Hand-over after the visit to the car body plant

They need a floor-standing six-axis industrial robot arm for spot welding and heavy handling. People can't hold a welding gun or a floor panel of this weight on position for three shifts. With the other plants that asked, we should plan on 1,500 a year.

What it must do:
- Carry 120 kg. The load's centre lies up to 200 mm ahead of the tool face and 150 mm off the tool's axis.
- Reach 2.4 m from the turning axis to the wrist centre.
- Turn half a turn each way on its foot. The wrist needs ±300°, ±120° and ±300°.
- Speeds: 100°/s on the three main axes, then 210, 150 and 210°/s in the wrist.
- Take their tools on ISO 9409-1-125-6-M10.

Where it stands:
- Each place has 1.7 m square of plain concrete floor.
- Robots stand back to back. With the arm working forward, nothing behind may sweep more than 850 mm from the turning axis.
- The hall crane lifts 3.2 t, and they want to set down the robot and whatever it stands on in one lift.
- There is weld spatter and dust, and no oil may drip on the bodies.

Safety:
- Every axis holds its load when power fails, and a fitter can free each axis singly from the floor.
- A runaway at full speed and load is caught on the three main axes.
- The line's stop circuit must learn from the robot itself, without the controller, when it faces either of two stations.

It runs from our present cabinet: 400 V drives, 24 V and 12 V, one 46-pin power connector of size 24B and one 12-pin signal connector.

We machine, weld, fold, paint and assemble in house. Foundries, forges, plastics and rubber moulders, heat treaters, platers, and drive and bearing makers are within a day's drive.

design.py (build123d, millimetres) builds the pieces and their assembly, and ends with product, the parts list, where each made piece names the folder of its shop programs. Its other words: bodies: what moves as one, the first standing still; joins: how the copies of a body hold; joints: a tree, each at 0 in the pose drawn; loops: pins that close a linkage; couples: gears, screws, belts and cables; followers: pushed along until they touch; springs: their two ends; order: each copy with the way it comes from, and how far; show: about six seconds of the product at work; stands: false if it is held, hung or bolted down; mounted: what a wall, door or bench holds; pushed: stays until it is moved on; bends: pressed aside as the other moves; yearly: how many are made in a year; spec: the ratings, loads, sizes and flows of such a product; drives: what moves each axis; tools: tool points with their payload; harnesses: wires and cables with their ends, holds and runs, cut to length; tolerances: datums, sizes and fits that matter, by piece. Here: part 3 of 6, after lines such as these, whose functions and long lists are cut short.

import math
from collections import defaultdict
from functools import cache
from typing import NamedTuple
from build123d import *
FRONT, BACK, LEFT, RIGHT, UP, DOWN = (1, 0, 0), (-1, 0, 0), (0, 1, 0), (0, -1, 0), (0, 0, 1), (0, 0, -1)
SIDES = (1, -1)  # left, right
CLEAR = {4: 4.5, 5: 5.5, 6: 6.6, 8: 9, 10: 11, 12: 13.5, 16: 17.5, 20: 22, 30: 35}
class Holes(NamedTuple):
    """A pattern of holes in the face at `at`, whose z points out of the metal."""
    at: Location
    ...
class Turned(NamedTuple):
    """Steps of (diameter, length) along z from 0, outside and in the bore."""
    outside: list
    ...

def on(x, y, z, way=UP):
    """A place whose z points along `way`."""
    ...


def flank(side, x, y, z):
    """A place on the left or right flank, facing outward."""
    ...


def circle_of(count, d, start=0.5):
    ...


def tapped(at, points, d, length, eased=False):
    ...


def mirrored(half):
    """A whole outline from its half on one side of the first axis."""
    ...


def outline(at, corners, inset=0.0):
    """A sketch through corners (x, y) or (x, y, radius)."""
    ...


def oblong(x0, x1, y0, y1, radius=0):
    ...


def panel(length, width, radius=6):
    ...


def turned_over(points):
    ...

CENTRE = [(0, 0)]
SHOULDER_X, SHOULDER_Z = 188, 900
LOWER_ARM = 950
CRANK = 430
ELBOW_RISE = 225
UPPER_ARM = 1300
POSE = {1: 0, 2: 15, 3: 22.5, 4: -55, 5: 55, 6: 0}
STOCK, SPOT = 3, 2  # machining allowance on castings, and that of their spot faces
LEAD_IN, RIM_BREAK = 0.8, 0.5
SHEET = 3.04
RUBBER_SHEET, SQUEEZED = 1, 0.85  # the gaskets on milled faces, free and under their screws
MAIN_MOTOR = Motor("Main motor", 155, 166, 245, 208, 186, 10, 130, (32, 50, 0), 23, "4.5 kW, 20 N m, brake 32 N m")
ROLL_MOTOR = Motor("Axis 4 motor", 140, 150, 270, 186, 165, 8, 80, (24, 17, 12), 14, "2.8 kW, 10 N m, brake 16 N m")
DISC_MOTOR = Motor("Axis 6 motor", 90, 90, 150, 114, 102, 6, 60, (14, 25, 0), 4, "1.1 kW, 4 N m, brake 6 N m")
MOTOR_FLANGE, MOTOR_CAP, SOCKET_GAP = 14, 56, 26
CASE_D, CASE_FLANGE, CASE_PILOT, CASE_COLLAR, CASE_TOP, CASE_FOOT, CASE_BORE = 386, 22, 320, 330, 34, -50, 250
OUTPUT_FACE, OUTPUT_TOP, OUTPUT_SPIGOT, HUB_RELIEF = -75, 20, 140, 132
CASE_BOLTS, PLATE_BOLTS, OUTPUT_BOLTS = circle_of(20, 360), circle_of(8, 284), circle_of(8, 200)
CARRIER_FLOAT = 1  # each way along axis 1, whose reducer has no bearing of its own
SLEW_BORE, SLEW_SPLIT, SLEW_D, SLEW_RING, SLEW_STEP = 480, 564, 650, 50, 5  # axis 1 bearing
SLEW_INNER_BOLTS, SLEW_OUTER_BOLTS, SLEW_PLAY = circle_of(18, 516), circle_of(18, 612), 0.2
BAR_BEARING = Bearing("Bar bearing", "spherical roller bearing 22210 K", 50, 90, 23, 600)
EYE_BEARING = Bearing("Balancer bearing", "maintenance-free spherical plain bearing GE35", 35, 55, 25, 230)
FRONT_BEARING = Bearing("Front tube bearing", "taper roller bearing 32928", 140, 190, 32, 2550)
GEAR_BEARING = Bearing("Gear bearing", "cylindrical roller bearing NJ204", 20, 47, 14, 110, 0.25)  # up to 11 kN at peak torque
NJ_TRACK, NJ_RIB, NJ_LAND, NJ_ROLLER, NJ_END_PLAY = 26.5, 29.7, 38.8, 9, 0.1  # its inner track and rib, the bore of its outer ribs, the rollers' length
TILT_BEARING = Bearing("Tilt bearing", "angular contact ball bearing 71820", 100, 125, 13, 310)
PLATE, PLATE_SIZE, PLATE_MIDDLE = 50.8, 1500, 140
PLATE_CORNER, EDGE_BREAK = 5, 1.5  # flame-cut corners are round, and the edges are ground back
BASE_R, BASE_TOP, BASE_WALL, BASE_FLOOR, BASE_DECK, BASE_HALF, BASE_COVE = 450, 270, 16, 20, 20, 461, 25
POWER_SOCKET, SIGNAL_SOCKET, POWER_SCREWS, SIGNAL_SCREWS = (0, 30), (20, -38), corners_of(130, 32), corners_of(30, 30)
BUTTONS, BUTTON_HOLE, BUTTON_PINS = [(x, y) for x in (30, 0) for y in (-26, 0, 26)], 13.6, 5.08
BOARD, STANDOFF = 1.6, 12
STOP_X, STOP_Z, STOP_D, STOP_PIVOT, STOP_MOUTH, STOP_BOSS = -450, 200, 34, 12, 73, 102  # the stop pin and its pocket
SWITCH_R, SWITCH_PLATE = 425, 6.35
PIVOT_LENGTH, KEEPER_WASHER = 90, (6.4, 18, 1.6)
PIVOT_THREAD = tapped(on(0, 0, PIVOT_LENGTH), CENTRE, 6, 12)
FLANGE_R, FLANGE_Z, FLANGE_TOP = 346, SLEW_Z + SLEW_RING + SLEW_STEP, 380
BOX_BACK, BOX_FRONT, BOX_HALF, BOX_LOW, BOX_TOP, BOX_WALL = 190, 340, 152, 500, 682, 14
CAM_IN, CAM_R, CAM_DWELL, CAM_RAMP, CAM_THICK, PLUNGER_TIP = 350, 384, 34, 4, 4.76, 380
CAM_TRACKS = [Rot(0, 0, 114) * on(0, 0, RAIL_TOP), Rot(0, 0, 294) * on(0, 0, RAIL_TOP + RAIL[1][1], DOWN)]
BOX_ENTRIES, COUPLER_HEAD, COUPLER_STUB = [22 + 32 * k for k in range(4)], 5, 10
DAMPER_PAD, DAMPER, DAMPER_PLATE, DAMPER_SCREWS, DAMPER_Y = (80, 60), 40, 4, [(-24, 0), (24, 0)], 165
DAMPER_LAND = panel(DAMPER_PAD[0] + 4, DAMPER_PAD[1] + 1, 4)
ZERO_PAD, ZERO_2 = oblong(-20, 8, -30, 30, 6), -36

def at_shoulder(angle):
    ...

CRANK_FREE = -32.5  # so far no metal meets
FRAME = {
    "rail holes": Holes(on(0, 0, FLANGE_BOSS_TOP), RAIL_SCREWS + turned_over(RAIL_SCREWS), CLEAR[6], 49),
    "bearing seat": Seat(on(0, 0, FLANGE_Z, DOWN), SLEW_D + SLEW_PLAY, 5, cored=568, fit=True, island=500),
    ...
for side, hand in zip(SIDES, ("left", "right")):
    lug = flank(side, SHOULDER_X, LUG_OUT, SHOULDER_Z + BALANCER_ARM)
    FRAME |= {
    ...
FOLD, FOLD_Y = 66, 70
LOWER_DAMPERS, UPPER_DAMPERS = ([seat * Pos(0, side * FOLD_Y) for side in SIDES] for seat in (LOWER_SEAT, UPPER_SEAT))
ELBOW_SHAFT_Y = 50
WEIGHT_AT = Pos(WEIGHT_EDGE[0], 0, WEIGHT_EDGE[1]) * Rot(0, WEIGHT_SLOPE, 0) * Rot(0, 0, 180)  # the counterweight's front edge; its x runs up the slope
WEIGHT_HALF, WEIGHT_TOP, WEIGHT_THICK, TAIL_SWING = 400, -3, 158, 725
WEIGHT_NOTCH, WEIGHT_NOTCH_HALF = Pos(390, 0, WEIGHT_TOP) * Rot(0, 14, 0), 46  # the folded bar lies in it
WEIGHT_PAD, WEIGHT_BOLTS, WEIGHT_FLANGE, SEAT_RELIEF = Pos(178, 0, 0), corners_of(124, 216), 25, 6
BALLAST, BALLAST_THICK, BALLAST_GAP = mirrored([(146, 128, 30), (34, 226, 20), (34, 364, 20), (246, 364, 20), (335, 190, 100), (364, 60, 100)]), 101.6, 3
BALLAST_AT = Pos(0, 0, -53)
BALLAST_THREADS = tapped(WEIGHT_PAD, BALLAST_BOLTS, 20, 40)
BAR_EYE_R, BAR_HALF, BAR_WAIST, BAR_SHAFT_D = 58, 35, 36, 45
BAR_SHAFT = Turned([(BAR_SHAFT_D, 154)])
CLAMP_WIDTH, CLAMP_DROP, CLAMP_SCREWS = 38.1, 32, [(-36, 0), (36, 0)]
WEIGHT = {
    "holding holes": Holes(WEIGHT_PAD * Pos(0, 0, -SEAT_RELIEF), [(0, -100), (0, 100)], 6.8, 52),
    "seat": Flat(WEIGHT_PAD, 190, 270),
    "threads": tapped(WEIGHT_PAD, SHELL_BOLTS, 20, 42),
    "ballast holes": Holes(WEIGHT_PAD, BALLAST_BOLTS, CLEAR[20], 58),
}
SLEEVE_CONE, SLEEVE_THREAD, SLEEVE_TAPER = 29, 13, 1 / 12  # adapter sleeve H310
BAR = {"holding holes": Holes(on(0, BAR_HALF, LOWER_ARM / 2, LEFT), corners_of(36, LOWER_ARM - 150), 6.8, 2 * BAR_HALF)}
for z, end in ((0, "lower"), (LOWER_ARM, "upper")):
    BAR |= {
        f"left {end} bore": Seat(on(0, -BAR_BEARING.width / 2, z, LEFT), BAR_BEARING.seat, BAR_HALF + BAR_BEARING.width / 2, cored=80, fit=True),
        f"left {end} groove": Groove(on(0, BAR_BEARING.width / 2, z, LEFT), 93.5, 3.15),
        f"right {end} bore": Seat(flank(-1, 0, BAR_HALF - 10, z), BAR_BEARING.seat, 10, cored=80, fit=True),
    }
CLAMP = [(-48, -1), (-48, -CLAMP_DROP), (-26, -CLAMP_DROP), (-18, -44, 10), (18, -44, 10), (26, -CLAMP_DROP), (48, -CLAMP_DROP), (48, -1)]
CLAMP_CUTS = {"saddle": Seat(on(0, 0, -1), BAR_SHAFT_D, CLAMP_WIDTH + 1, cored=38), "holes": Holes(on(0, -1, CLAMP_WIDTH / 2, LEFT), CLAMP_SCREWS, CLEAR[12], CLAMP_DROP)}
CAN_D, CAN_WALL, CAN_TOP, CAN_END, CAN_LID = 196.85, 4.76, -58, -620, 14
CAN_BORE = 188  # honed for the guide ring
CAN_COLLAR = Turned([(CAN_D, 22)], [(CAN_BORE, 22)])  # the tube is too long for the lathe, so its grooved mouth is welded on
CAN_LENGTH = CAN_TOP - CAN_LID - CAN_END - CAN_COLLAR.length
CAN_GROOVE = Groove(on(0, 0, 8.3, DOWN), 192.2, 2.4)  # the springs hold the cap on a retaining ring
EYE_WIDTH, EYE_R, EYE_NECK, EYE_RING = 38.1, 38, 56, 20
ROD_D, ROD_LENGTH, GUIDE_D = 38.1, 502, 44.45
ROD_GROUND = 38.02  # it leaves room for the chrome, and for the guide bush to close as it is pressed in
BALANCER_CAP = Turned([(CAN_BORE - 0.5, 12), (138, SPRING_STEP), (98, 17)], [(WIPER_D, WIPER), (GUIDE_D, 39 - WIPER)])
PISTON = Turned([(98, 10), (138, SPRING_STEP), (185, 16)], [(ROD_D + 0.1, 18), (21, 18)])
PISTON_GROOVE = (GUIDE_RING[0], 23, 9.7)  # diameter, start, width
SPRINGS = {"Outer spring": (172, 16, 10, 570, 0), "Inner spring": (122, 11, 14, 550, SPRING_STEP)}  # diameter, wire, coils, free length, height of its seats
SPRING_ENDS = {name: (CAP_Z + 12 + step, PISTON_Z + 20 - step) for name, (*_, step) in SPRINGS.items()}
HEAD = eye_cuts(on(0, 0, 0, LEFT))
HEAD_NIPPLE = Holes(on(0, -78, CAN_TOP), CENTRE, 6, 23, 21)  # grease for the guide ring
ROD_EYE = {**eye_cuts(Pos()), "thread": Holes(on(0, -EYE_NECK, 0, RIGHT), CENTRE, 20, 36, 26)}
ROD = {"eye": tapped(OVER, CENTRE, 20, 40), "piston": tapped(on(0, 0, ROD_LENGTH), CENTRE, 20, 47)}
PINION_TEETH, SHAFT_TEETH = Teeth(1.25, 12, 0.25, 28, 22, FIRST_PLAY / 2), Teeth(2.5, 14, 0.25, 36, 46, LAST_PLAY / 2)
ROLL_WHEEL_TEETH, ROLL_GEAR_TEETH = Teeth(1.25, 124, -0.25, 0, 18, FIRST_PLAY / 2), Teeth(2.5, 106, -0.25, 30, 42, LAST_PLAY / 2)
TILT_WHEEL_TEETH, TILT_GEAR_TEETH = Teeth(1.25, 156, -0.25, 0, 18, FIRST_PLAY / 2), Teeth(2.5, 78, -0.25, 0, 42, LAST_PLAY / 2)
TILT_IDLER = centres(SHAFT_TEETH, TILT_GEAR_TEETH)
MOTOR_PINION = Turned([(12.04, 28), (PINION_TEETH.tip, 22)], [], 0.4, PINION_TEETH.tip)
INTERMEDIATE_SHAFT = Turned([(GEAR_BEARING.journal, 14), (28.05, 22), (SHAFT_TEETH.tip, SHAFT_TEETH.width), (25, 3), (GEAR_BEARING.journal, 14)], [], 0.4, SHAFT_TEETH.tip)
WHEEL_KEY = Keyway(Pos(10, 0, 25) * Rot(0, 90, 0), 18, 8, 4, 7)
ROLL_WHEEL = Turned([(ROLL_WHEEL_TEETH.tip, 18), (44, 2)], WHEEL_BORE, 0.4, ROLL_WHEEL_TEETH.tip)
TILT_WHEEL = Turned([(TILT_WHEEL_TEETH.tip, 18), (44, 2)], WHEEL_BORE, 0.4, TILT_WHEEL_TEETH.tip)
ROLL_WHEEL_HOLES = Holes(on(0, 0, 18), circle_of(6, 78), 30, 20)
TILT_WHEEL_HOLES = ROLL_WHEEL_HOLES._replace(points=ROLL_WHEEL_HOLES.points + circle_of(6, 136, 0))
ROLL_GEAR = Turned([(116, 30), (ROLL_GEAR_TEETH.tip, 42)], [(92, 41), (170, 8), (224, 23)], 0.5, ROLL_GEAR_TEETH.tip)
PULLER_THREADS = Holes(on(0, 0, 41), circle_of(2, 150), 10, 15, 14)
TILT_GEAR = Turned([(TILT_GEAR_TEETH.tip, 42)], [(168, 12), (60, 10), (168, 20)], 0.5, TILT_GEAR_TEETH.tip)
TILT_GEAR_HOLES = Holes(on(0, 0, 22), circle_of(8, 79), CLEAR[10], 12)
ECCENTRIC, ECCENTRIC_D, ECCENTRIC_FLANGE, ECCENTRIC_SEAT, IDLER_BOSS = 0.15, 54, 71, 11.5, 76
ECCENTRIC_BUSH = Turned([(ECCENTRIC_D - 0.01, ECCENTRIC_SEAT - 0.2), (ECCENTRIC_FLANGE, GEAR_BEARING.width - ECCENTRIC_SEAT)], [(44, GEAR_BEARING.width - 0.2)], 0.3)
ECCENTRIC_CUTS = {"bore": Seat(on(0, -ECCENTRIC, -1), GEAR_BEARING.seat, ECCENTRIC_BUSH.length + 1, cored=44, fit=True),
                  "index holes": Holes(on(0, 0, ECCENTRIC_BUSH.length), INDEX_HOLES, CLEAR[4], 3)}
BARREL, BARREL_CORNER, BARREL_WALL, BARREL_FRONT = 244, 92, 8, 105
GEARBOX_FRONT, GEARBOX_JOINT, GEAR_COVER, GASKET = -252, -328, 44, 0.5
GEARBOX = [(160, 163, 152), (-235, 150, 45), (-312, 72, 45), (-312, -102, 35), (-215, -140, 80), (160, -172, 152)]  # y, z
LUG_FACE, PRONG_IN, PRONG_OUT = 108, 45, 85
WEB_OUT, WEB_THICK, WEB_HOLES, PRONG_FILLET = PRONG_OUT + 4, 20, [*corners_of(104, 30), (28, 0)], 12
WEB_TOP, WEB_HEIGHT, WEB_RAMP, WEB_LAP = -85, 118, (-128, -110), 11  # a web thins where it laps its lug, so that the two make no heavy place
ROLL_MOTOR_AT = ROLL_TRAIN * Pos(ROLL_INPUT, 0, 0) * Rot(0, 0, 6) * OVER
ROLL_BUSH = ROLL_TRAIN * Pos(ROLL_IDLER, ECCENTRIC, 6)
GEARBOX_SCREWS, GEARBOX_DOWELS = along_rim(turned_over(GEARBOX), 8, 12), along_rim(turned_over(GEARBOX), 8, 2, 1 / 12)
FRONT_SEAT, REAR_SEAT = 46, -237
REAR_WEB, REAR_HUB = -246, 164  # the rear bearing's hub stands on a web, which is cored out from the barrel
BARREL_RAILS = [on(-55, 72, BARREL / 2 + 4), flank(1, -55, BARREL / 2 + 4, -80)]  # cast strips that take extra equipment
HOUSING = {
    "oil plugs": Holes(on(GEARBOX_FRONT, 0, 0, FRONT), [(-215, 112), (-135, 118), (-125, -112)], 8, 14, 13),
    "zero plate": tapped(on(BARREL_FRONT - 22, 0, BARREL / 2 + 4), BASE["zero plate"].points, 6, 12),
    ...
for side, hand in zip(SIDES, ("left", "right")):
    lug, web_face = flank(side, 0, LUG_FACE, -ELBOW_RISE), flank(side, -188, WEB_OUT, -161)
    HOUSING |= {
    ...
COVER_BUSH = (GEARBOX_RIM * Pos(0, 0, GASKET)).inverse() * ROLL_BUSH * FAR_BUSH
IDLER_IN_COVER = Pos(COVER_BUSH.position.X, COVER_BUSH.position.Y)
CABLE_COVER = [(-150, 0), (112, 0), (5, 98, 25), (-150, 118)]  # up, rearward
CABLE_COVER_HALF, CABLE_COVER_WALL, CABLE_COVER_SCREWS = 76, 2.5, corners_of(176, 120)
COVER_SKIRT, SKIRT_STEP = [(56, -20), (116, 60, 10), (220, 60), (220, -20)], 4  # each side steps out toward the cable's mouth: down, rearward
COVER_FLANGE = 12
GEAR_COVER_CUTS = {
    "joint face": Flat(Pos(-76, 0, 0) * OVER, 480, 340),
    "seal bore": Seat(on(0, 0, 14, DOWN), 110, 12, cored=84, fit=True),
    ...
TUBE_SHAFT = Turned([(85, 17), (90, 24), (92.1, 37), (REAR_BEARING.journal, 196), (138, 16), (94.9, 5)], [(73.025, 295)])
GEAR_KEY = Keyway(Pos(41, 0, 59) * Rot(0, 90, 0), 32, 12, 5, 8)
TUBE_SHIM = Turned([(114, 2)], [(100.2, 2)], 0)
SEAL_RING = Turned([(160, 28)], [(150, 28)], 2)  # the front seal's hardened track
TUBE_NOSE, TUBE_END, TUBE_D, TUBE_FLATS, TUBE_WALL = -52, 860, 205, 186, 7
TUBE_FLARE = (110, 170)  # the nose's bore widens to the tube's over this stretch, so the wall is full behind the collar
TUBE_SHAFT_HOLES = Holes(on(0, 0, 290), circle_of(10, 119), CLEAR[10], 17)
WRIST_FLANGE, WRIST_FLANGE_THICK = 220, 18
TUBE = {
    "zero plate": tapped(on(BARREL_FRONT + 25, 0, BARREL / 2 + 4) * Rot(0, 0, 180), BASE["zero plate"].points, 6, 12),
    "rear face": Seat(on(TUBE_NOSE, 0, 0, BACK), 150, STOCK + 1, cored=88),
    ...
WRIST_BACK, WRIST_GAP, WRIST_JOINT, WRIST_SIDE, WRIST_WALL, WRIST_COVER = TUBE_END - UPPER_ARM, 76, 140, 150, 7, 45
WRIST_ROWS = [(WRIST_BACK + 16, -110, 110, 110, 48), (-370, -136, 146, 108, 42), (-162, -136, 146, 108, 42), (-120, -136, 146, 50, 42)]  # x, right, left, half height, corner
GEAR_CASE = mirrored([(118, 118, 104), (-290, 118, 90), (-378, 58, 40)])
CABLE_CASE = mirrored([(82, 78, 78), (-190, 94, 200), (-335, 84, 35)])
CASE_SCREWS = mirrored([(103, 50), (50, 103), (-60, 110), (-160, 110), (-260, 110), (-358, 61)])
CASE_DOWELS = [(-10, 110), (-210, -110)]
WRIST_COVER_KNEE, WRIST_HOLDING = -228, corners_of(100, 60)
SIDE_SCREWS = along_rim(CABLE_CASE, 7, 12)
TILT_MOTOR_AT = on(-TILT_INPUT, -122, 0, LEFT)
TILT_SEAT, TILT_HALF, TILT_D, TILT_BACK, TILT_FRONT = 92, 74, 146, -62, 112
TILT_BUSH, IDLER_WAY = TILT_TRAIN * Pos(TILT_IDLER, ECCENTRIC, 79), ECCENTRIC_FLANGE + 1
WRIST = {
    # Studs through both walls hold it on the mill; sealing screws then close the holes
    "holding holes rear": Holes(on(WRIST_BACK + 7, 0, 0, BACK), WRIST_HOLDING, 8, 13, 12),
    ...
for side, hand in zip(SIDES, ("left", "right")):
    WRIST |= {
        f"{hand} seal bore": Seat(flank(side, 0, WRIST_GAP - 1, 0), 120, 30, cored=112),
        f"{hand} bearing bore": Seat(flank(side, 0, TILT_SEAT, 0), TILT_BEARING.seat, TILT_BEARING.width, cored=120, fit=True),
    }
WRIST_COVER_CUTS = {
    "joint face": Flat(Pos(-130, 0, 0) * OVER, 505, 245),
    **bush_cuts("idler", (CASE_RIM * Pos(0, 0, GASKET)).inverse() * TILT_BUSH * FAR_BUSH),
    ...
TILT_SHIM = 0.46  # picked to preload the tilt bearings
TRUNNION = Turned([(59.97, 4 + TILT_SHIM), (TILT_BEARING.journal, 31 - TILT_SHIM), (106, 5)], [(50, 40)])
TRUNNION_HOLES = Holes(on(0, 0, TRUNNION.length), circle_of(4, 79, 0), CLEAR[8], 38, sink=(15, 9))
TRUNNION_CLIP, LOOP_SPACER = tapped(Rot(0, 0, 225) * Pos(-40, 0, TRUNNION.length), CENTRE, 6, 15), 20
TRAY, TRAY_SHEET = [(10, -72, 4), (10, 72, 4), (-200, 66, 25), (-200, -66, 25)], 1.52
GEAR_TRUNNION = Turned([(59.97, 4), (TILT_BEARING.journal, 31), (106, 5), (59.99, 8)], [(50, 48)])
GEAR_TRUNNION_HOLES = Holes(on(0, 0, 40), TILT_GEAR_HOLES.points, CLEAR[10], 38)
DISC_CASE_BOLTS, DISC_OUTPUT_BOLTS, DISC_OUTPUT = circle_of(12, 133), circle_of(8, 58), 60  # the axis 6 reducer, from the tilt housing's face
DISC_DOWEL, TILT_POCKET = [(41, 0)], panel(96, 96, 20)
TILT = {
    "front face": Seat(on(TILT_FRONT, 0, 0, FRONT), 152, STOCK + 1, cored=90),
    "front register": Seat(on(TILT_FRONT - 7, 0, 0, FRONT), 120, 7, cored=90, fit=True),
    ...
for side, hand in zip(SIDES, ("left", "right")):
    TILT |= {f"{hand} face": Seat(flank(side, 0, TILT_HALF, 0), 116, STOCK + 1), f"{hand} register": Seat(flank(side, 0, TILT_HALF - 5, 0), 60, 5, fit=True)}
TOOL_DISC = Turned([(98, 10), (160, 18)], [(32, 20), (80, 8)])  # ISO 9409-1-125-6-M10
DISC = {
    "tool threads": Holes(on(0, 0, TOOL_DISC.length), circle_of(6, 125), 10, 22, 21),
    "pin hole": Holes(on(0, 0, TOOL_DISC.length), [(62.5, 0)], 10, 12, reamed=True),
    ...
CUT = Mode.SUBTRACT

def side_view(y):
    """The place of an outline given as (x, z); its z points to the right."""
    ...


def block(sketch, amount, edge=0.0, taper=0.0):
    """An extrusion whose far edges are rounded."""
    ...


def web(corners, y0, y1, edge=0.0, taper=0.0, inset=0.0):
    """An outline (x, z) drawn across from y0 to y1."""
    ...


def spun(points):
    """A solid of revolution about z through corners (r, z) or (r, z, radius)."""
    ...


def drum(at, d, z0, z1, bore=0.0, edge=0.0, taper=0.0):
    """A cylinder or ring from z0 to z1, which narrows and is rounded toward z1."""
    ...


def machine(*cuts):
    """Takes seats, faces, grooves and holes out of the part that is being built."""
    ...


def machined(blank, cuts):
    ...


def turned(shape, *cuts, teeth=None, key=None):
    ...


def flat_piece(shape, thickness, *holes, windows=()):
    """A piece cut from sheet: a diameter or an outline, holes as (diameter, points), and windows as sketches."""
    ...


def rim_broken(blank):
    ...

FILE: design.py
def ballast_pocket():
    """Its back wall leans with the counterweight's."""
    roof = [(x + 30 * (x > WEIGHT_PAD.position.X), y, radius) for x, y, radius in BALLAST]
    with BuildPart(mode=Mode.PRIVATE) as part:
        loft([outline(on(0, 0, WEIGHT_TOP - WEIGHT_THICK - 1), BALLAST), outline(BALLAST_AT, roof)], ruled=True)
    return part.part


@cache
def counterweight_casting():
    with BuildPart() as part:
        # The notch in the front edge passes the frame's neck; the back is rounded about axis 1
        extrude(outline(on(0, 0, WEIGHT_TOP), mirrored([(84, 135, 30), (0, 210, 30), (0, WEIGHT_HALF), (540, WEIGHT_HALF)])), -WEIGHT_THICK, taper=2)
        add(drum(WEIGHT_AT.inverse() * Pos(-SHOULDER_X, 0, 0), 2 * TAIL_SWING, -400, 400), mode=Mode.INTERSECT)
        fillet([e for e in part.edges() if abs(e.center().Y) > 300 or e.bounding_box().size.Z < 1], 8)
        for way in SIDES:
            extrude(outline(WEIGHT_PAD * Pos(0, 0, -7), oblong(way * 22, way * 85, -130, 130, 14)), 7 + STOCK, taper=5)
            extrude(outline(on(0, 0, WEIGHT_TOP - 1), oblong(70, 250, way * 168, way * 182, 6)), 6, taper=5)  # a low rib beside the crank
        add(block(outline(WEIGHT["holding holes"].at, panel(36, 240, 14)), SEAT_RELIEF, taper=-5), mode=CUT)
        add(ballast_pocket(), mode=CUT)
        add(block(outline(WEIGHT_NOTCH, oblong(-10, 140, -WEIGHT_NOTCH_HALF, WEIGHT_NOTCH_HALF)), 40, taper=-15), mode=CUT)
        # The front rim is cut back over the frame's flange with its screw heads, and over the stop pin
        for radius, top in ((FLANGE_R + 10, FLANGE_TOP + 15), (STOP_D - STOP_X, FLANGE_TOP)):
            add(drum((at_shoulder(CRANK_FREE) * WEIGHT_AT).inverse(), 2 * radius, FLANGE_Z, top, taper=5), mode=CUT)
    return part.part


def make_counterweight():
    return machined(counterweight_casting(), WEIGHT)


def make_ballast():
    with BuildPart() as part:
        extrude(outline(Pos(), BALLAST, BALLAST_GAP), BALLAST_THICK, dir=DOWN)
        chamfer(part.edges().filter_by(Plane.XY), EDGE_BREAK)
        machine(BALLAST_THREADS)
    return part.part


@cache
def parallel_bar_casting():
    r, top = BAR_EYE_R, LOWER_ARM
    edge = [(r + 9, -r, r - 1), (BAR_WAIST, 150, 400), (BAR_WAIST, top - 150, 400), (r + 9, top + r, r - 1)]
    with BuildPart() as part:
        for side in SIDES:
            add(web(edge + [(-x, z, radius) for x, z, radius in edge[::-1]], 0, side * BAR_HALF, 7, 2))
        for z in (0, top):
            add(drum(on(0, 0, z, LEFT), 80, -40, 40), mode=CUT)
    return part.part


def make_parallel_bar():
    return machined(parallel_bar_casting(), BAR)


def make_bar_shaft():
    return turned(BAR_SHAFT)


def make_bar_clamp():
    return machined(flat_piece(CLAMP, CLAMP_WIDTH), CLAMP_CUTS)


# ---------------------------------------------------------------- balancers


def make_balancer_tube():
    return flat_piece(CAN_D, CAN_LENGTH, (CAN_BORE, CENTRE))


def make_balancer_collar():
    return turned(CAN_COLLAR, CAN_GROOVE)


@cache
def balancer_head_casting():
    with BuildPart() as part:
        add(drum(Pos(), CAN_D, CAN_TOP - CAN_LID, CAN_TOP, edge=5, taper=2))
        add(drum(Pos(), CAN_BORE - 2, CAN_TOP - CAN_LID, CAN_TOP - CAN_LID - 5, taper=5))
        for side in SIDES:
            add(web([(-88, CAN_TOP - 4), (88, CAN_TOP - 4), (0, 84, 43)], 0, side * EYE_WIDTH / 2, 4))
    return part.part


def make_balancer_head():
    return machined(balancer_head_casting(), {**HEAD, "nipple": HEAD_NIPPLE})


def make_balancer_cap():
    return turned(BALANCER_CAP)

def make_piston():
    d, start, width = PISTON_GROOVE
    with BuildPart() as part:
        add(turned(PISTON))
        add(drum(Pos(), CAN_D, start, start + width, d), mode=CUT)
    return part.part


def make_piston_rod():
    return machined(flat_piece(ROD_GROUND, ROD_LENGTH), ROD)


def rod_eye_outline():
    return [(-EYE_R + 8, -EYE_NECK, 4), (EYE_R - 8, -EYE_NECK, 4), (EYE_R + 4, EYE_R, 32), (-EYE_R - 4, EYE_R, 32)]


def make_rod_eye():
    with BuildPart() as part:
        extrude(outline(Pos(), rod_eye_outline()), EYE_WIDTH / 2, both=True)
        machine(*ROD_EYE.values())
    return part.part


def spring(name):
    """The room that its coils fill; the inner spring is wound the other way, so that the two can't tangle"""
    (d, wire, *_), (low, high) = SPRINGS[name], SPRING_ENDS[name]
    return flat_piece(d, high - low, (d - 2 * wire, CENTRE))


def make_outer_spring():
    return spring("Outer spring")


def make_inner_spring():
    return spring("Inner spring")


# ---------------------------------------------------------------- upper arm


def bush_core(at):
    return drum(at, ECCENTRIC_D - 2 * STOCK, 15, 2, taper=3)


@cache
def upper_arm_housing_casting():
    axis, low = on(0, 0, 0, FRONT), -ELBOW_RISE
    section = panel(BARREL, BARREL, BARREL_CORNER)
    with BuildPart() as part:
        add(block(outline(on(GEARBOX_FRONT - 5, 0, 0, FRONT), section), BARREL_FRONT - GEARBOX_FRONT + 5, 10))
        add(block(outline(on(GEARBOX_JOINT - STOCK, 0, 0, FRONT), GEARBOX), GEARBOX_FRONT - GEARBOX_JOINT + STOCK, 10))
        # Lugs for the elbow shafts, and the two prongs that reach back to the parallel bar
        for side in SIDES:
            add(web([(98, -60), (92, -125, 60), (48, low - 52, 48), (-48, low - 52, 48), (-72, low + 22, 20), (-120, low + 22), (-120, -60)], side * (PRONG_OUT + 2), side * (LUG_FACE - 2), 5))
            add(drum(flank(side, 0, 0, low), 88, ELBOW_SHAFT_Y - 2, LUG_FACE + STOCK))
            add(web([(75, -90), (75, low + 62), (30, low + 10), (-35, low + 10), (-35, -90)], side * (PRONG_OUT + 5), side * 58))
            plan = [(-40, 0), (GEARBOX_JOINT + 4, 0), (GEARBOX_JOINT + 4, WEB_THICK), (WEB_RAMP[0], WEB_THICK), (WEB_RAMP[1], WEB_LAP), (-40, WEB_LAP)]
            extrude(outline(on(0, side * WEB_OUT, WEB_TOP), [(x, -side * thick) for x, thick in plan]), WEB_HEIGHT, dir=DOWN)
            add(web([(-255, low + 22), (-255, -125), (GEARBOX_JOINT + 5, -125), (GEARBOX_JOINT + 5, low + 54, PRONG_FILLET), (-CRANK - 50, low + 54, 12), (-CRANK - 50, low + 1), (-CRANK + 50, low + 1)], side * PRONG_IN, side * PRONG_OUT))
        for at in UPPER_DAMPERS:
            extrude(outline(Pos(0, 0, low) * Rot(0, FOLD, 0) * Pos(0, 0, -LOWER_ARM) * at * Pos(0, 0, DAMPER), DAMPER_LAND), 26)
        # A bridge joins the lugs, so that the moments of the two balancers cancel
        add(web(oblong(25, 72, low + 64, -100, 8), -60, 60))
        add(drum(on(-CRANK, 0, low, LEFT), 38, -100, 100), mode=CUT)
        add(drum(flank(-1, -205, 0, -158), 50, 60, 100), mode=CUT)
        add(block(outline(flank(1, 30, BARREL / 2 - 8, 0), panel(112, 116, 18)), 18, 4))
        add(drum(flank(1, -290, 0, 0), 66, 150, 166, edge=4))
        add(drum(HOUSING["belly clip"].at, 24, -20, 0))
        extrude(outline(HOUSING["zero plate"].at, ZERO_PAD), -8)
        for at in BARREL_RAILS:
            add(block(outline(at * Pos(0, 0, -36), panel(270, 24, 11)), 36, 3))
        add(drum(flank(1, -113, 0, -98), 26, PRONG_OUT, LUG_FACE + 6, edge=4))
        # The rooms for the tube shaft and the gears
        extrude(outline(on(REAR_WEB, 0, 0, FRONT), section, BARREL_WALL), FRONT_SEAT - REAR_WEB - 8, mode=CUT)
        extrude(outline(on(GEARBOX_FRONT - 9, 0, 0, FRONT), GEARBOX, 15), GEARBOX_JOINT - GEARBOX_FRONT, mode=CUT)
        add(drum(axis, REAR_HUB, REAR_SEAT - 25, REAR_SEAT + 8, edge=4))
        add(drum(ROLL_BUSH, IDLER_BOSS, -1, 14))
        for at in (place for k in (1, 2) for place in HOUSING[f"pad rail {k}"].places()):
            add(drum(at, 34, -24, 0, edge=3))
        extrude(outline(ROLL_MOTOR_AT * Pos(0, 0, STOCK), panel(140, 140, 14)), -10)
        add(drum(ROLL_MOTOR_AT, 96, -19, 0))
        for at in HOUSING["front motor threads"].places():
            add(drum(at, 20, -20, 0))
        add(drum(ROLL_MOTOR_AT, 72, -25, 5), mode=CUT)
        add(bush_core(ROLL_BUSH), mode=CUT)
        add(drum(axis, 126, GEARBOX_JOINT, 0), mode=CUT)
        add(drum(axis, 174, 0, BARREL_FRONT + 1), mode=CUT)
        add(drum(axis, FRONT_BEARING.outer - 2 * STOCK, FRONT_SEAT + STOCK, BARREL_FRONT + 1), mode=CUT)
    return part.part


def make_upper_arm_housing():
    with BuildPart() as part:
        add(upper_arm_housing_casting())
        machine(*HOUSING.values())
        for side in SIDES:
            saddle = part.faces().sort_by_distance((-CRANK, side * (PRONG_IN + PRONG_OUT) / 2, BAR_SHAFT_D / 2 - ELBOW_RISE))[0]
            chamfer(saddle.edges(), RIM_BREAK)
    return part.part


def dome(sketch, height, edge, taper, knee):
    """A rounded hump whose roof falls away behind x = knee."""
    with BuildPart() as part:
        extrude(sketch, height + STOCK, taper=taper)
        if knee:
            split(bisect_by=Plane(Pos(knee, 0, height) * Rot(0, -8, 0)), keep=Keep.BOTTOM)
        fillet([e for e in part.edges() if e.bounding_box().min.Z > 0], edge)
    return part.part


def cover_shell(corners, height, screws, edge, knee=0):
    """A dished gear cover whose screws lie in scallops round its edge."""
    with BuildPart() as part:
        add(dome(outline(on(0, 0, -STOCK), corners), height, edge, 4, knee))
        add(dome(outline(on(0, 0, -STOCK), corners, 19), height - 6, 10, 2, knee), mode=CUT)
        scallop = drum(Pos(), 14, COVER_FLANGE + SPOT, height + 1, taper=-4)
        with Locations(*screws):
            add(scallop, mode=CUT)
    return part.part


@cache
def gearbox_cover_casting():
    with BuildPart() as part:
        add(cover_shell(turned_over(GEARBOX), GEAR_COVER, GEARBOX_SCREWS, 16))
        add(drum(Pos(), 130, GEAR_COVER - 2, 2, taper=2))
        add(drum(IDLER_IN_COVER, IDLER_BOSS + 2, GEAR_COVER - 2, 13, taper=2))
        # Ribs take the intermediate shaft's load to the rim
        inside = block(outline(Pos(), turned_over(GEARBOX), 18), GEAR_COVER)
        for rib in (oblong(-5, 5, -200, 200), oblong(0, 100, -5, 5)):
            add(block(outline(IDLER_IN_COVER * Pos(0, 0, GEAR_COVER - 3), rib), 19 - GEAR_COVER, taper=2) & inside)
        add(bush_core(COVER_BUSH), mode=CUT)
        for at in GEAR_COVER_CUTS["cable cover"].places() + GEAR_COVER_CUTS["clip"].places():
            add(drum(at, 20, -2, -22, taper=4))
        add(drum(Pos(), 93, 0, GEAR_COVER + 1, taper=-3), mode=CUT)
    return part.part


def make_gearbox_cover():
    return machined(gearbox_cover_casting(), GEAR_COVER_CUTS)


def gasket(corners, holes):
    return flat_piece(corners, GASKET, (7, holes), windows=[outline(Pos(), corners, 15)])


def make_gearbox_gasket():
    return gasket(turned_over(GEARBOX), GEARBOX_SCREWS + GEARBOX_DOWELS)


def cable_cover_form(grow, below=0):
    """The cable cover's hump, `grow` outside its inner face; y points down."""
    (bottom, _), (top, _), (knee, knee_out, _), (_, out) = CABLE_COVER
    half = CABLE_COVER_HALF + grow
    with BuildPart() as part:
        extrude(outline(Pos(), oblong(-half, half, -top - 40, 80 - bottom)), out + 30, taper=4)
        slope = (out - knee_out) / (knee - bottom)
        side = [(60 - bottom, -20), (-top - 20 * (top - knee) / knee_out, -20), (-knee, knee_out, 25), (60 - bottom, out + 60 * slope)]
        extrude(outline(on(0, 0, 0, FRONT), side, -grow), 100, both=True, mode=Mode.INTERSECT)
        fillet([e for e in part.edges() if abs(e.center().X) > 50 and e.center().Z > 5 and e.center().Y < 150], 12 + grow)
        for way in SIDES:
            wall = Pos(way * (CABLE_COVER_HALF - 10), 0, 0) * Rot(0, -4 * way, 0) * on(0, 0, 0, FRONT)
            add(block(outline(wall, COVER_SKIRT, -grow), way * (10 + SKIRT_STEP + grow), 2 + grow))
        split(bisect_by=Plane.XY)
        split(bisect_by=Plane(side_view(below - bottom)))
    return part.part


def make_cable_cover():
    (bottom, _), (top, _) = CABLE_COVER[:2]
    with BuildPart() as part:
        add(cable_cover_form(CABLE_COVER_WALL))
        extrude(outline(Pos(), oblong(-CABLE_COVER_HALF - 21, CABLE_COVER_HALF + 21, -top - 8, -bottom)), CABLE_COVER_WALL)
        add(cable_cover_form(0, 5), mode=CUT)
        machine(Holes(on(0, 0, CABLE_COVER_WALL), CABLE_COVER_SCREWS, 7, 4))
    return part.part


def tube_section(x, inset=0.0):
    with BuildSketch(Plane(on(x, 0, 0, FRONT))) as sketch:
        Circle(TUBE_D / 2 - inset)
        Rectangle(TUBE_FLATS - 2 * inset, TUBE_D, mode=Mode.INTERSECT)
    return sketch.sketch


def tube_room():
    """The nose is hollow too, with no edge for the cable to rub on"""
    mouth, wide = TUBE_NOSE - 5, TUBE_D / 2 - TUBE_WALL + 1
    with BuildPart(mode=Mode.PRIVATE) as part:
        extrude(tube_section(mouth, TUBE_WALL), TUBE_END - WRIST_FLANGE_THICK - mouth)
        flare = spun([(0, mouth), (44, mouth), (44, -20, 20), (57, 5, 20), (57, TUBE_FLARE[0], 20), (wide, TUBE_FLARE[1]), (wide, TUBE_END), (0, TUBE_END)])
        add(flare.moved(on(0, 0, 0, FRONT)), mode=Mode.INTERSECT)
    return part.part


@cache
def arm_tube_casting():
    axis, root = on(0, 0, 0, FRONT), BARREL_FRONT
    shoulder = FRONT_SEAT + FRONT_BEARING.width - STOCK
    with BuildPart() as part:
        extrude(tube_section(root + 10), TUBE_END - root - 15)
        add(spun([(0, TUBE_NOSE - STOCK), (68.5, TUBE_NOSE - STOCK), (68.5, FRONT_SEAT - 14), (73, FRONT_SEAT - 2), (73, shoulder), (78, shoulder), (78, root), (109, root), (109, root + 22, 6), (0, root + 22)]).moved(axis))
        extrude(outline(on(TUBE_END - WRIST_FLANGE_THICK, 0, 0, FRONT), panel(WRIST_FLANGE, WRIST_FLANGE, 48)), WRIST_FLANGE_THICK + STOCK)
        add(drum(axis, 176, TUBE_END, TUBE_END + 5))
        for angle in (45, 135, 225, 315):  # gussets blend the tube into the flange's corners
            gusset = [(TUBE_END - 105, TUBE_D / 2 - 3), (TUBE_END - 10, TUBE_D / 2 - 3), (TUBE_END - 10, 134)]
            extrude(outline(Rot(angle, 0, 0) * side_view(0), gusset), 8, both=True)
        extrude(outline(TUBE["zero plate"].at, ZERO_PAD), -30)
        add(tube_room(), mode=CUT)
        add(drum(axis, 156, TUBE_END - 30, TUBE_END + 6), mode=CUT)
    return part.part


def make_arm_tube():
    return machined(arm_tube_casting(), TUBE)


def make_tube_shaft():
    return turned(TUBE_SHAFT, TUBE_SHAFT_HOLES, GEAR_KEY)


def make_tube_shim():
    return turned(TUBE_SHIM)


def make_seal_ring():
    return turned(SEAL_RING)


def make_eccentric_bush():
    return turned(ECCENTRIC_BUSH, *ECCENTRIC_CUTS.values())


def make_motor_pinion():
    return turned(MOTOR_PINION, teeth=PINION_TEETH)


def make_intermediate_shaft():
    return turned(INTERMEDIATE_SHAFT, WHEEL_KEY, teeth=SHAFT_TEETH)


def make_axis_4_wheel():
    return turned(ROLL_WHEEL, ROLL_WHEEL_HOLES, teeth=ROLL_WHEEL_TEETH, key=WHEEL_KEY)


def make_axis_4_gear():
    return turned(ROLL_GEAR, PULLER_THREADS, teeth=ROLL_GEAR_TEETH, key=GEAR_KEY)


# ---------------------------------------------------------------- wrist


def wrist_trunk(inset=0.0):
    rows = [*WRIST_ROWS[:-2], *((x - inset, *rest) for x, *rest in WRIST_ROWS[-2:])]
    with BuildPart() as part:
        loft([outline(on(x, 0, 0, FRONT), oblong(max(right + inset, -124) if inset else right, left - inset, inset - half, half - inset, corner - inset)) for x, right, left, half, corner in rows], ruled=True)
    return part.part


@cache
def wrist_housing_casting():
    back = on(WRIST_BACK, 0, 0, BACK)
    floor = TILT_SEAT + TILT_BEARING.width
    with BuildPart() as part:
        add(wrist_trunk())
        extrude(outline(back * Pos(0, 0, STOCK), panel(WRIST_FLANGE, WRIST_FLANGE, 48)), -16 - STOCK)
        add(web(GEAR_CASE, -WRIST_JOINT - STOCK, -WRIST_GAP, 8))
        add(web(CABLE_CASE, WRIST_SIDE + STOCK, WRIST_GAP, 8))
        # Rooms for the motor, the gears and the cable
        add(wrist_trunk(WRIST_WALL), mode=CUT)
        add(web(oblong(-145, -110, -100, 100), -WRIST_GAP - 1, -130))
        add(drum(TILT_BUSH, IDLER_WAY + 10, 0, 51))
        add(web(GEAR_CASE, -132, -150, inset=15), mode=CUT)
        add(web(mirrored([(103, 103, 102), (-138, 103, 10)]), -133, -WRIST_GAP - 8), mode=CUT)
        add(web(CABLE_CASE, WRIST_GAP + 8, 160, inset=13), mode=CUT)
        add(drum(TILT_BUSH, IDLER_WAY + 10.5, 14, -11, edge=4))
        add(bush_core(TILT_BUSH), mode=CUT)
        add(drum(TILT_MOTOR_AT, 134, -16, STOCK))
        add(drum(TILT_MOTOR_AT, 72, -20, 5), mode=CUT)
        add(drum(TILT_BUSH, IDLER_WAY - 2 * STOCK, 14, 60), mode=CUT)
        for at in WRIST["clips"].places():
            add(drum(at, 20, -30, 0))
        for side in SIDES:
            add(drum(flank(side, 0, 0, 0), 141, WRIST_GAP + 2, floor))
        add(drum(on(0, 0, 0, LEFT), 112, -floor - 1, floor + 1), mode=CUT)
        for at in WRIST["back threads"].places():
            add(drum(at, 24, -5, -38, edge=5))
        add(drum(back, 162, -7, 5), mode=CUT)
        add(drum(back, 35, -20, 0), mode=CUT)
    return part.part


def make_wrist_housing():
    return machined(wrist_housing_casting(), WRIST)


def wheel_room(grow=0):
    return drum(Pos(-TILT_IDLER, 0), TILT_WHEEL_TEETH.tip + 9 + grow, -STOCK, 28, edge=4, taper=2)


@cache
def wrist_cover_casting():
    with BuildPart() as part:
        add(cover_shell(GEAR_CASE, WRIST_COVER, CASE_SCREWS, 23, WRIST_COVER_KNEE))
        add(wheel_room(), mode=CUT)
        add(drum(Pos(-TILT_IDLER, 0), IDLER_BOSS + 2, WRIST_COVER - 2, 24, taper=3))
        add(bush_core(WRIST_COVER_CUTS["idler bore"].at), mode=CUT)
    return part.part


def make_wrist_cover():
    return machined(wrist_cover_casting(), WRIST_COVER_CUTS)


def make_wrist_gasket():
    return gasket(GEAR_CASE, CASE_SCREWS + CASE_DOWELS)


def wrist_side_cover_blank():
    return flat_piece(CABLE_CASE, SHEET, (CLEAR[6], SIDE_SCREWS))


def make_wrist_side_cover():
    return rim_broken(wrist_side_cover_blank())


def make_side_gasket():
    return flat_piece(CABLE_CASE, RUBBER_SHEET, (CLEAR[6], SIDE_SCREWS), windows=[outline(Pos(), CABLE_CASE, 14)])


def make_loop_tray():
    return flat_piece(TRAY, TRAY_SHEET, (7, WRIST["clips"].points))


def make_axis_5_wheel():
    return turned(TILT_WHEEL, TILT_WHEEL_HOLES, teeth=TILT_WHEEL_TEETH, key=WHEEL_KEY)


def make_axis_5_gear():
    return turned(TILT_GEAR, TILT_GEAR_HOLES, teeth=TILT_GEAR_TEETH)


def make_tilt_shim():
    return flat_piece(TILT_BEARING.bore - 2, TILT_SHIM, (60.5, CENTRE), (CLEAR[8], TRUNNION_HOLES.points))


def make_gear_trunnion():
    return turned(GEAR_TRUNNION, GEAR_TRUNNION_HOLES)


def make_trunnion():
    return turned(TRUNNION, TRUNNION_HOLES, TRUNNION_CLIP)


@cache
def tilt_housing_casting():
    with BuildPart() as part:
        add(drum(on(0, 0, 0, FRONT) * Rot(0, 0, 90), TILT_D, TILT_FRONT + STOCK, TILT_BACK - STOCK, edge=5))
        add(drum(on(0, 0, 0, LEFT), 110, -TILT_HALF - STOCK, TILT_HALF + STOCK))
        extrude(outline(on(0, 0, 0, FRONT), TILT_POCKET), 130, both=True, mode=CUT)
        add(drum(on(0, 0, 0, LEFT), 50, 0, 80), mode=CUT)
    return part.part


def make_tilt_housing():
    return machined(tilt_housing_casting(), TILT)


def make_tilt_cover():
    return flat_piece(TILT_D - 6, SHEET, (7, TILT["rear threads"].points))


def make_tilt_gasket():
    return flat_piece(TILT_D - 6, RUBBER_SHEET, (7, TILT["rear threads"].points), windows=[outline(Pos(), TILT_POCKET)])


def make_tool_disc():
    return turned(TOOL_DISC, *DISC.values())


# ---------------------------------------------------------------- bought parts


def make_cap_screw(d, length):
    """ISO 4762."""
    head, key = {4: (7, 3), 6: (10, 5), 8: (13, 6), 10: (16, 8), 12: (18, 10), 16: (24, 14), 20: (30, 17)}[d]
    with BuildPart() as part:
        add(spun([(0, -length), (d / 2 - 0.6, -length), (d / 2, 0.6 - length), (d / 2, 0), (head / 2, 0), (head / 2, 0.9 * d), (0.44 * head, d), (0, d)]))
        with BuildSketch(Plane.XY.offset(d)):
            RegularPolygon(key / 2, 6, major_radius=False)
        extrude(amount=-0.55 * d, mode=CUT)
    return part.part


def hexagon(flats, height, shank=0.0, length=0.0, bore=0.0):
    with BuildPart() as part:
        with BuildSketch():
            RegularPolygon(flats / 2, 6, major_radius=False)
        extrude(amount=height)
        if bore:
            add(drum(Pos(), bore, 2 if shank else 0, height), mode=CUT)
        if shank:
            add(drum(Pos(), shank, 0, -length))
    return part.part


def make_foot_bolt():
    return hexagon(46, 18.7, 30, 150)


def make_floor_anchor():
    """Only what stands above the floor"""
    return hexagon(24, 10, 16, 50)


def make_nut():
    return hexagon(7, 3.2, bore=4)


def make_board_standoff():
    return hexagon(7, STANDOFF, 4, 8, 4)


def make_grease_shield():
    return spun([(32.6, 0), (40, 0), (41, 0.5), (49, 0.5), (49, 1), (41, 1), (40, 0.5), (32.6, 0.5)])


def make_ring(bore, d, width):
    return drum(Pos(), d, 0, width, bore)


def make_stud(d, length):
    return spun([(0, 0), (d / 2, 0), (d / 2, 0.6 - length), (d / 2 - 0.6, -length), (0, -length)])


def make_dowel(d, length):
    return turned(Turned([(d, length)], chamfer=d / 10))


def make_stop_pivot():
    return machined(make_dowel(STOP_PIVOT, PIVOT_LENGTH), {"puller": PIVOT_THREAD})


def make_key(keyway):
    with BuildPart() as part:
        with BuildSketch():
            SlotOverall(keyway.length, keyway.width)
        extrude(amount=keyway.height)
    return part.part


def make_grease_nipple():
    with BuildPart() as part:
        add(hexagon(7, 3, 6, 5.5))
        add(spun([(0, 3), (2.5, 3), (2.5, 6), (3.25, 7.5), (2, 10.5), (0, 10.5)]))
    return part.part


def make_eye_bolt():
    with BuildPart() as part:
        add(spun([(0, -30), (10, -30), (10, 0), (20, 0), (18, 12), (0, 12)]))
        with Locations(on(0, 0, 36, LEFT) * Rot(0, 0, 90)):
            Torus(28, 8)
    return part.part


def make_lock_nut(thread, d, width):
    with BuildPart() as part:
        add(spun([(thread / 2, 0), (d / 2 - 4, 0), (d / 2, 2.5), (d / 2, width), (thread / 2, width)]))
        with PolarLocations(d / 2, 4):
            Box(5, 6, 3 * width, mode=CUT)
    return part.part


def make_circlip(groove, bore, width):
    with BuildPart() as part:
        add(make_ring(bore, groove, width))
        with Locations((groove / 2, 0)):
            Box(20, 10, 3 * width, mode=CUT)
    return part.part


def make_shaft_seal(bore, d, width):
    r, out = bore / 2, d / 2
    return spun([(r + 1, 0), (out, 0), (out, width), (out - 2, width), (out - 2, 2), (r + 3, 2), (r + 3, width - 1), (r + 1, width - 1), (r, width - 2), (r, width - 3), (r + 1, 2)])


def raceway(bearing, gap):
    """The line between a bearing's rings; the rolling elements are one with the inner ring"""
    w, depth = bearing.width, (bearing.outer - bearing.bore) / 2
    r = bearing.bore / 2 + gap
    if "taper" in bearing.kind:
        return [(r + 0.5 * depth, 0), (r + 0.5 * depth, 0.1 * w), (r + 0.8 * depth, 0.8 * w), (r + 0.55 * depth, 0.9 * w), (r + 0.55 * depth, w)]
    return [(r + 0.5 * depth, 0), (r + 0.5 * depth, 0.15 * w), (r + 0.75 * depth, 0.35 * w), (r + 0.75 * depth, 0.65 * w), (r + 0.5 * depth, 0.85 * w), (r + 0.5 * depth, w)]


def make_inner_ring(bearing):
    flare = SLEEVE_TAPER * bearing.width if bearing is BAR_BEARING else 0
    return spun([((bearing.bore + flare) / 2, 0), *raceway(bearing, 0), (bearing.bore / 2, bearing.width)])


def make_outer_ring(bearing):
    edge = (bearing.width - EYE_RING) / 2 if bearing is EYE_BEARING else 0
    (first, _), *race, (final, _) = raceway(bearing, 0.06)
    return spun([(bearing.outer / 2, edge), (first, edge), *race, (final, bearing.width - edge), (bearing.outer / 2, bearing.width - edge)])


def make_gear_bearing_inner_ring():
    """Its one rib lies at the top; the other end has a lead-in, and slides into the rollers."""
    bore, track, rib, width = GEAR_BEARING.bore / 2, NJ_TRACK / 2, NJ_RIB / 2, GEAR_BEARING.width
    shoulder = (width + NJ_ROLLER) / 2 + NJ_END_PLAY
    return spun([(bore, 0), (track - 0.6, 0), (track, 2), (track, shoulder), (rib, shoulder), (rib, width), (bore, width)])


def make_gear_bearing_outer_ring():
    """Its two ribs keep the rollers and their cage, which are one with it"""
    outer, rollers, land, width = GEAR_BEARING.outer / 2, NJ_TRACK / 2 + 0.02, NJ_LAND / 2, GEAR_BEARING.width
    low, high = (width - NJ_ROLLER) / 2, (width + NJ_ROLLER) / 2
    return spun([(outer, 0), (land, 0), (land, low), (rollers, low), (rollers, high), (land, high), (land, width), (outer, width)])


def make_adapter_sleeve():
    """Slit, as drawn up on its shaft; z = 0 is the small end of its taper."""
    bore, neck, cone = BAR_SHAFT_D / 2, BAR_BEARING.bore / 2, BAR_BEARING.journal / 2
    with BuildPart() as part:
        add(spun([(bore, -SLEEVE_CONE), (cone + SLEEVE_TAPER * SLEEVE_CONE / 2, -SLEEVE_CONE), (cone, 0), (neck, 0), (neck, SLEEVE_THREAD), (bore, SLEEVE_THREAD)]))
        with Locations((neck, 0)):
            Box(10, 2, 3 * SLEEVE_CONE, mode=CUT)
    return part.part


def slew_race(gap):
    r, middle = SLEW_SPLIT / 2 + gap, (SLEW_RING + SLEW_STEP) / 2
    return [(r, middle - 11), (r + 11, middle), (r, middle + 11)]


SLEW_THREADS = tapped(on(0, 0, SLEW_RING + SLEW_STEP), SLEW_OUTER_BOLTS, 12, 24)
SLEW_HOLES = Holes(on(0, 0, SLEW_RING), SLEW_INNER_BOLTS, CLEAR[12], SLEW_RING, sink=(20, 13))


def make_slewing_inner_ring():
    ring = spun([(SLEW_BORE / 2, 0), (SLEW_SPLIT / 2, 0), *slew_race(0), (SLEW_SPLIT / 2, SLEW_RING), (SLEW_BORE / 2, SLEW_RING)])
    return machined(ring, {"bolts": SLEW_HOLES})


def make_slewing_outer_ring():
    r, top = SLEW_SPLIT / 2 + 0.1, SLEW_RING + SLEW_STEP
    return machined(spun([(SLEW_D / 2, SLEW_STEP), (r, SLEW_STEP), *slew_race(0.1), (r, top), (SLEW_D / 2, top)]), {"bolts": SLEW_THREADS})


CASE_THREADS = tapped(on(0, 0, CASE_TOP), PLATE_BOLTS, 10, 21)


def reducer_race(gap, end_gap=0):
    r = CASE_BORE / 2 - gap
    return [(r, CASE_FOOT), (r, -42 + end_gap), (r + 12, -42 + end_gap), (r + 12, -2 - end_gap), (r, -2 - end_gap)]


def make_reducer_case(**threads):
    """The pin ring; the cycloidal discs run in its groove."""
    pilot, collar = CASE_PILOT / 2 - 0.02, CASE_COLLAR / 2 - 0.02
    case = spun([*reducer_race(0), (CASE_BORE / 2, CASE_TOP), (collar, CASE_TOP), (collar, CASE_FLANGE), (CASE_D / 2, CASE_FLANGE), (CASE_D / 2, 0), (pilot, 0), (pilot, CASE_FOOT + 2), (pilot - 2, CASE_FOOT)])
    return machined(case, {"bolts": Holes(on(0, 0, CASE_FLANGE), CASE_BOLTS, CLEAR[12], CASE_FLANGE), "plate": CASE_THREADS, **threads})

def make_reducer_output(end_gap):
    """The carrier with its crankshafts and discs."""
    spigot, rim = OUTPUT_SPIGOT / 2 - 0.02, CASE_BORE / 2 - 0.1
    track = [(rim - 1.5, OUTPUT_FACE), (CASE_BORE / 2, OUTPUT_FACE + 4), (CASE_BORE / 2, CASE_FOOT - CARRIER_FLOAT)]
    output = spun([(0, OUTPUT_FACE - 5), (spigot, OUTPUT_FACE - 5), (spigot, OUTPUT_FACE), *track, *reducer_race(0.1, end_gap), (rim, OUTPUT_TOP), (24, OUTPUT_TOP), (24, -45), (0, -45)])
    return machined(output, {"bolts": Holes(on(0, 0, OUTPUT_TOP), OUTPUT_BOLTS, CLEAR[16], OUTPUT_TOP - OUTPUT_FACE, sink=(26, 20))})


def make_reducer_pinion():
    """From the motor's face, along its shaft."""
    d, length, _ = MAIN_MOTOR.shaft
    bore = (d - 0.04) / 2
    return spun([(bore, -10), (23, -10), (23, -length - 20), (5.5, -length - 20), (5.5, -length), (bore, -length)])


DISC_MOTOR_THREADS = tapped(on(0, 0, -6, DOWN), circle_of(4, DISC_MOTOR.circle), 6, 13)
DISC_OUTPUT_THREADS = tapped(on(0, 0, DISC_OUTPUT), DISC_OUTPUT_BOLTS, 8, 16)
DISC_OUTPUT_DOWEL = Holes(on(0, 0, DISC_OUTPUT), DISC_DOWEL, 6.1, 11)


def disc_race(gap):
    return [(46 - gap, 14 + gap), (54 - gap, 20), (54 - gap, 46 - gap), (50 - gap, 46 - gap)]


def make_disc_reducer_case():
    case = spun([(30, -6), (59.98, -6), (59.98, 0), (TILT_D / 2, 0), (TILT_D / 2, 14), (60, 14), (60, 54, 2), (50, 54), *disc_race(0)[::-1], (30, 14)])
    return machined(case, {"bolts": Holes(on(0, 0, 14), DISC_CASE_BOLTS, CLEAR[6], 14), "motor": DISC_MOTOR_THREADS})


def make_disc_reducer_output():
    output = spun([(0, 36), (12, 36), (12, 14.1), *disc_race(0.1), (49.9, DISC_OUTPUT), (15.98, DISC_OUTPUT), (15.98, DISC_OUTPUT + 5), (0, DISC_OUTPUT + 5)])
    return machined(output, {"bolts": DISC_OUTPUT_THREADS, "dowel": DISC_OUTPUT_DOWEL})


def make_disc_reducer_pinion():
    d, length, _ = DISC_MOTOR.shaft
    bore = (d - 0.02) / 2
    return spun([(bore, -6), (11, -6), (11, -40), (0, -40), (0, -length), (bore, -length)])


def motor_section(motor, z, inset=0.0):
    half, bevel = motor.size / 2, motor.corners / math.sqrt(2) - motor.size / 2
    return outline(on(0, 0, z), mirrored([(half, bevel, 8), (bevel, half, 8), (-bevel, half, 8), (-half, bevel, 8)]), inset)


def motor_levels(motor):
    """Where the magnets end, where the brake ends and the cap begins, and the radius of the air gap."""
    cap = motor.length - MOTOR_CAP
    return cap - motor.size // 5, cap, round(0.3 * motor.size)


def motor_sockets(motor):
    """The mouths of the power and the resolver socket."""
    if motor is ROLL_MOTOR:
        return [on(x, 22, motor.length + 6) for x in (-4, -4 - SOCKET_GAP)]
    gap, proud = (-SOCKET_GAP, 6) if motor is MAIN_MOTOR else (18, 0)
    return [on(side * gap / 2, -motor.size / 2 - proud, motor.length - (44 if motor is DISC_MOTOR else 24), RIGHT) for side in SIDES]


def make_stator(motor):
    magnets, cap, gap = motor_levels(motor)
    shaft, room = motor.shaft[0] / 2 + 0.05, 0.4 * motor.size
    with BuildPart() as part:
        add(drum(Pos(), motor.flange, 0, MOTOR_FLANGE))
        if motor is not MAIN_MOTOR:
            Box(motor.size + 1, motor.size + 1, 50, mode=Mode.INTERSECT)
        extrude(motor_section(motor, MOTOR_FLANGE), cap - MOTOR_FLANGE)
        add(drum(Pos(), motor.pilot - 0.01, 0, -4))
        if motor is MAIN_MOTOR:
            extrude(outline(on(motor.size / 2, 0, cap - 60, FRONT), panel(44, 56, 3)), 0.8)  # rating plate
        add(spun([(0, -5), (shaft, -5), (shaft, 18), (gap, 18), (gap, magnets), (room, magnets), (room, cap + 1), (0, cap + 1)]), mode=CUT)
        machine(Holes(on(0, 0, MOTOR_FLANGE), circle_of(4, motor.circle), CLEAR[motor.screw], MOTOR_FLANGE))
    return part.part


def make_rotor(motor):
    magnets, cap, gap = motor_levels(motor)
    d, length, bore = motor.shaft
    nose = [(0, 25 - length), (bore / 2, 25 - length), (bore / 2, -length)] if bore else [(0, -length)]
    rotor = spun([*nose, (d / 2, -length), (d / 2, 18.1), (gap - 0.7, 18.1), (gap - 0.7, magnets - 0.1), (7, magnets - 0.1), (7, cap + 22), (0, cap + 22)])
    return machined(rotor, {"pinion": SHAFT_THREAD}) if motor is MAIN_MOTOR else rotor


SHAFT_THREAD = tapped(on(0, 0, -MAIN_MOTOR.shaft[1], DOWN), CENTRE, 10, 24)


def make_brake(motor):
    magnets, cap, _ = motor_levels(motor)
    return drum(Pos(), 0.8 * motor.size, magnets, cap, 14.1)


def make_resolver(motor):
    cap = motor_levels(motor)[1]
    return drum(Pos(), 52, cap, cap + 24, 14.6)


def make_motor_cap(motor):
    cap = motor_levels(motor)[1]
    with BuildPart() as part:
        add(block(motor_section(motor, cap, 0.6), MOTOR_CAP, 6))
        extrude(motor_section(motor, cap, 4), MOTOR_CAP - 4, mode=CUT)
        for at, d in zip(motor_sockets(motor), (23 if motor is MAIN_MOTOR else 17, 17)):
            add(drum(at, d, 0, -8))
        for x, y in circle_of(4, motor.corners - 26):
            add(drum(on(x, y, motor.length), 9, 0, 3, edge=1))
    return part.part


def make_damper():
    screws = Holes(on(0, 0, DAMPER), DAMPER_SCREWS, CLEAR[8], DAMPER, sink=(15, DAMPER - DAMPER_PLATE))
    return machined(block(outline(Pos(), panel(*DAMPER_PAD)), DAMPER, 3), {"screws": screws})


def make_stop_bellows():
    r, mouth = STOP_D / 2, STOP_MOUTH / 2
    return spun([(mouth, -2), (mouth, 0), (mouth + 5, 0), (mouth + 5, 3), (r + 3, 16), (r, 16), (r, 12), (mouth - 2, 3), (mouth - 2, -2)])


def clip_eye(d):
    """Where a P-clip holds its cable, from its screw."""
    return Pos(-d / 2 - 11, 0, d / 2 + 2)


def make_p_clip(d):
    eye = clip_eye(d) * on(0, 0, 0, LEFT)
    with BuildPart() as part:
        add(drum(eye, d + 4, -8, 8))
        extrude(outline(Pos(), oblong(eye.position.X - 1, 8, -8, 8)), 2)
        add(drum(eye, d + 0.02, -9, 9), mode=CUT)
        machine(Holes(on(0, 0, 2), CENTRE, CLEAR[6], 3))
    return part.part


def make_cable_bush(bore, hole, length):
    return spun([(bore / 2, -length), (hole / 2, -length), (hole / 2, 0), (hole / 2 + 3, 0), (hole / 2 + 3, 4, 2), (bore / 2, 4)])


def make_bulkhead_coupler():
    """A plug's thread stands on its hexagon, and a socket lies in its shank."""
    with BuildPart() as part:
        add(hexagon(24, COUPLER_HEAD, FRAME["box couplers"].d, BOX_WALL))
        add(drum(Pos(), 12, COUPLER_HEAD, COUPLER_HEAD + COUPLER_STUB))
    return part.part


def make_power_socket():
    with BuildPart() as part:
        extrude(outline(Pos(), panel(140, 43, 4)), 5)
        add(block(outline(Pos(), panel(120, 43, 4)), 29, 2))
        extrude(outline(on(0, 0, 12), panel(111, 34, 2)), 20, mode=CUT)
        extrude(outline(Pos(), panel(110, 34, 3)), -18)
        machine(Holes(on(0, 0, 5), POWER_SCREWS, CLEAR[4], 6))
    return part.part


def make_signal_socket():
    with BuildPart() as part:
        extrude(outline(Pos(), panel(40, 40, 4)), 5)
        add(drum(Pos(), 26, -14, 24))
        add(drum(Pos(), 21, 12, 25), mode=CUT)
        machine(Holes(on(0, 0, 5), SIGNAL_SCREWS, CLEAR[4], 6))
    return part.part


def make_brake_button():
    """From the board up. Its bezel seals on the panel, and stands above the key so that a foot can't release a brake."""
    face, r = STANDOFF + SHEET, BUTTON_HOLE / 2
    return spun([(0, 0), (r, 0), (r, face), (9, face), (9, face + 4, 1), (5.5, face + 4), (5.5, face + 3), (0, face + 3)])


def make_button_nut():
    return hexagon(16, 2.5, bore=BUTTON_HOLE)


SWITCH_THREADS = tapped(on(45, 0, 0, DOWN), [(0, -25), (0, 25)], 6, 13)
PLUNGER, PLUNGER_STROKE = 45, 6
PLUNGERS = [on(PLUNGER_TIP - SWITCH_R, 0, (track * Pos(0, 0, CAM_THICK / 2)).position.Z - BASE_TOP - SWITCH_PLATE, BACK) for track in CAM_TRACKS]


def make_position_switch():
    with BuildPart() as part:
        add(block(outline(Pos(), oblong(-25, 58, -45, 45, 5)), 52, 3))
        for at in PLUNGERS:
            add(drum(at, 8.1, 0, -PLUNGER - PLUNGER_STROKE), mode=CUT)
        machine(SWITCH_THREADS)
    return part.part


def make_switch_plunger():
    return drum(Pos(), 8, -PLUNGER, 0, edge=3.5)


def make_backup_battery():
    return drum(Pos(), 28, -45, 45, edge=2)


# ---------------------------------------------------------------- where the links stand

BASE_AT = Pos(0, 0, PLATE) * Rot(0, 0, -90)
FRAME_AT = BASE_AT * Rot(0, 0, POSE[1])
ARM_AT = FRAME_AT * at_shoulder(POSE[2])
CRANK_AT = FRAME_AT * at_shoulder(POSE[3])
BAR_AT = CRANK_AT * Pos(-CRANK, 0, 0) * Rot(0, POSE[2] - POSE[3], 0)
ELBOW_AT = ARM_AT * Pos(0, 0, LOWER_ARM) * Rot(0, POSE[3] - POSE[2], 0)
HOUSING_AT = ELBOW_AT * Pos(0, 0, ELBOW_RISE)
TUBE_AT = HOUSING_AT * Rot(POSE[4], 0, 0)
WRIST_AT = TUBE_AT * Pos(UPPER_ARM, 0, 0)
TILT_AT = WRIST_AT * Rot(0, POSE[5], 0)
DISC_AT = TILT_AT * Rot(POSE[6], 0, 0)
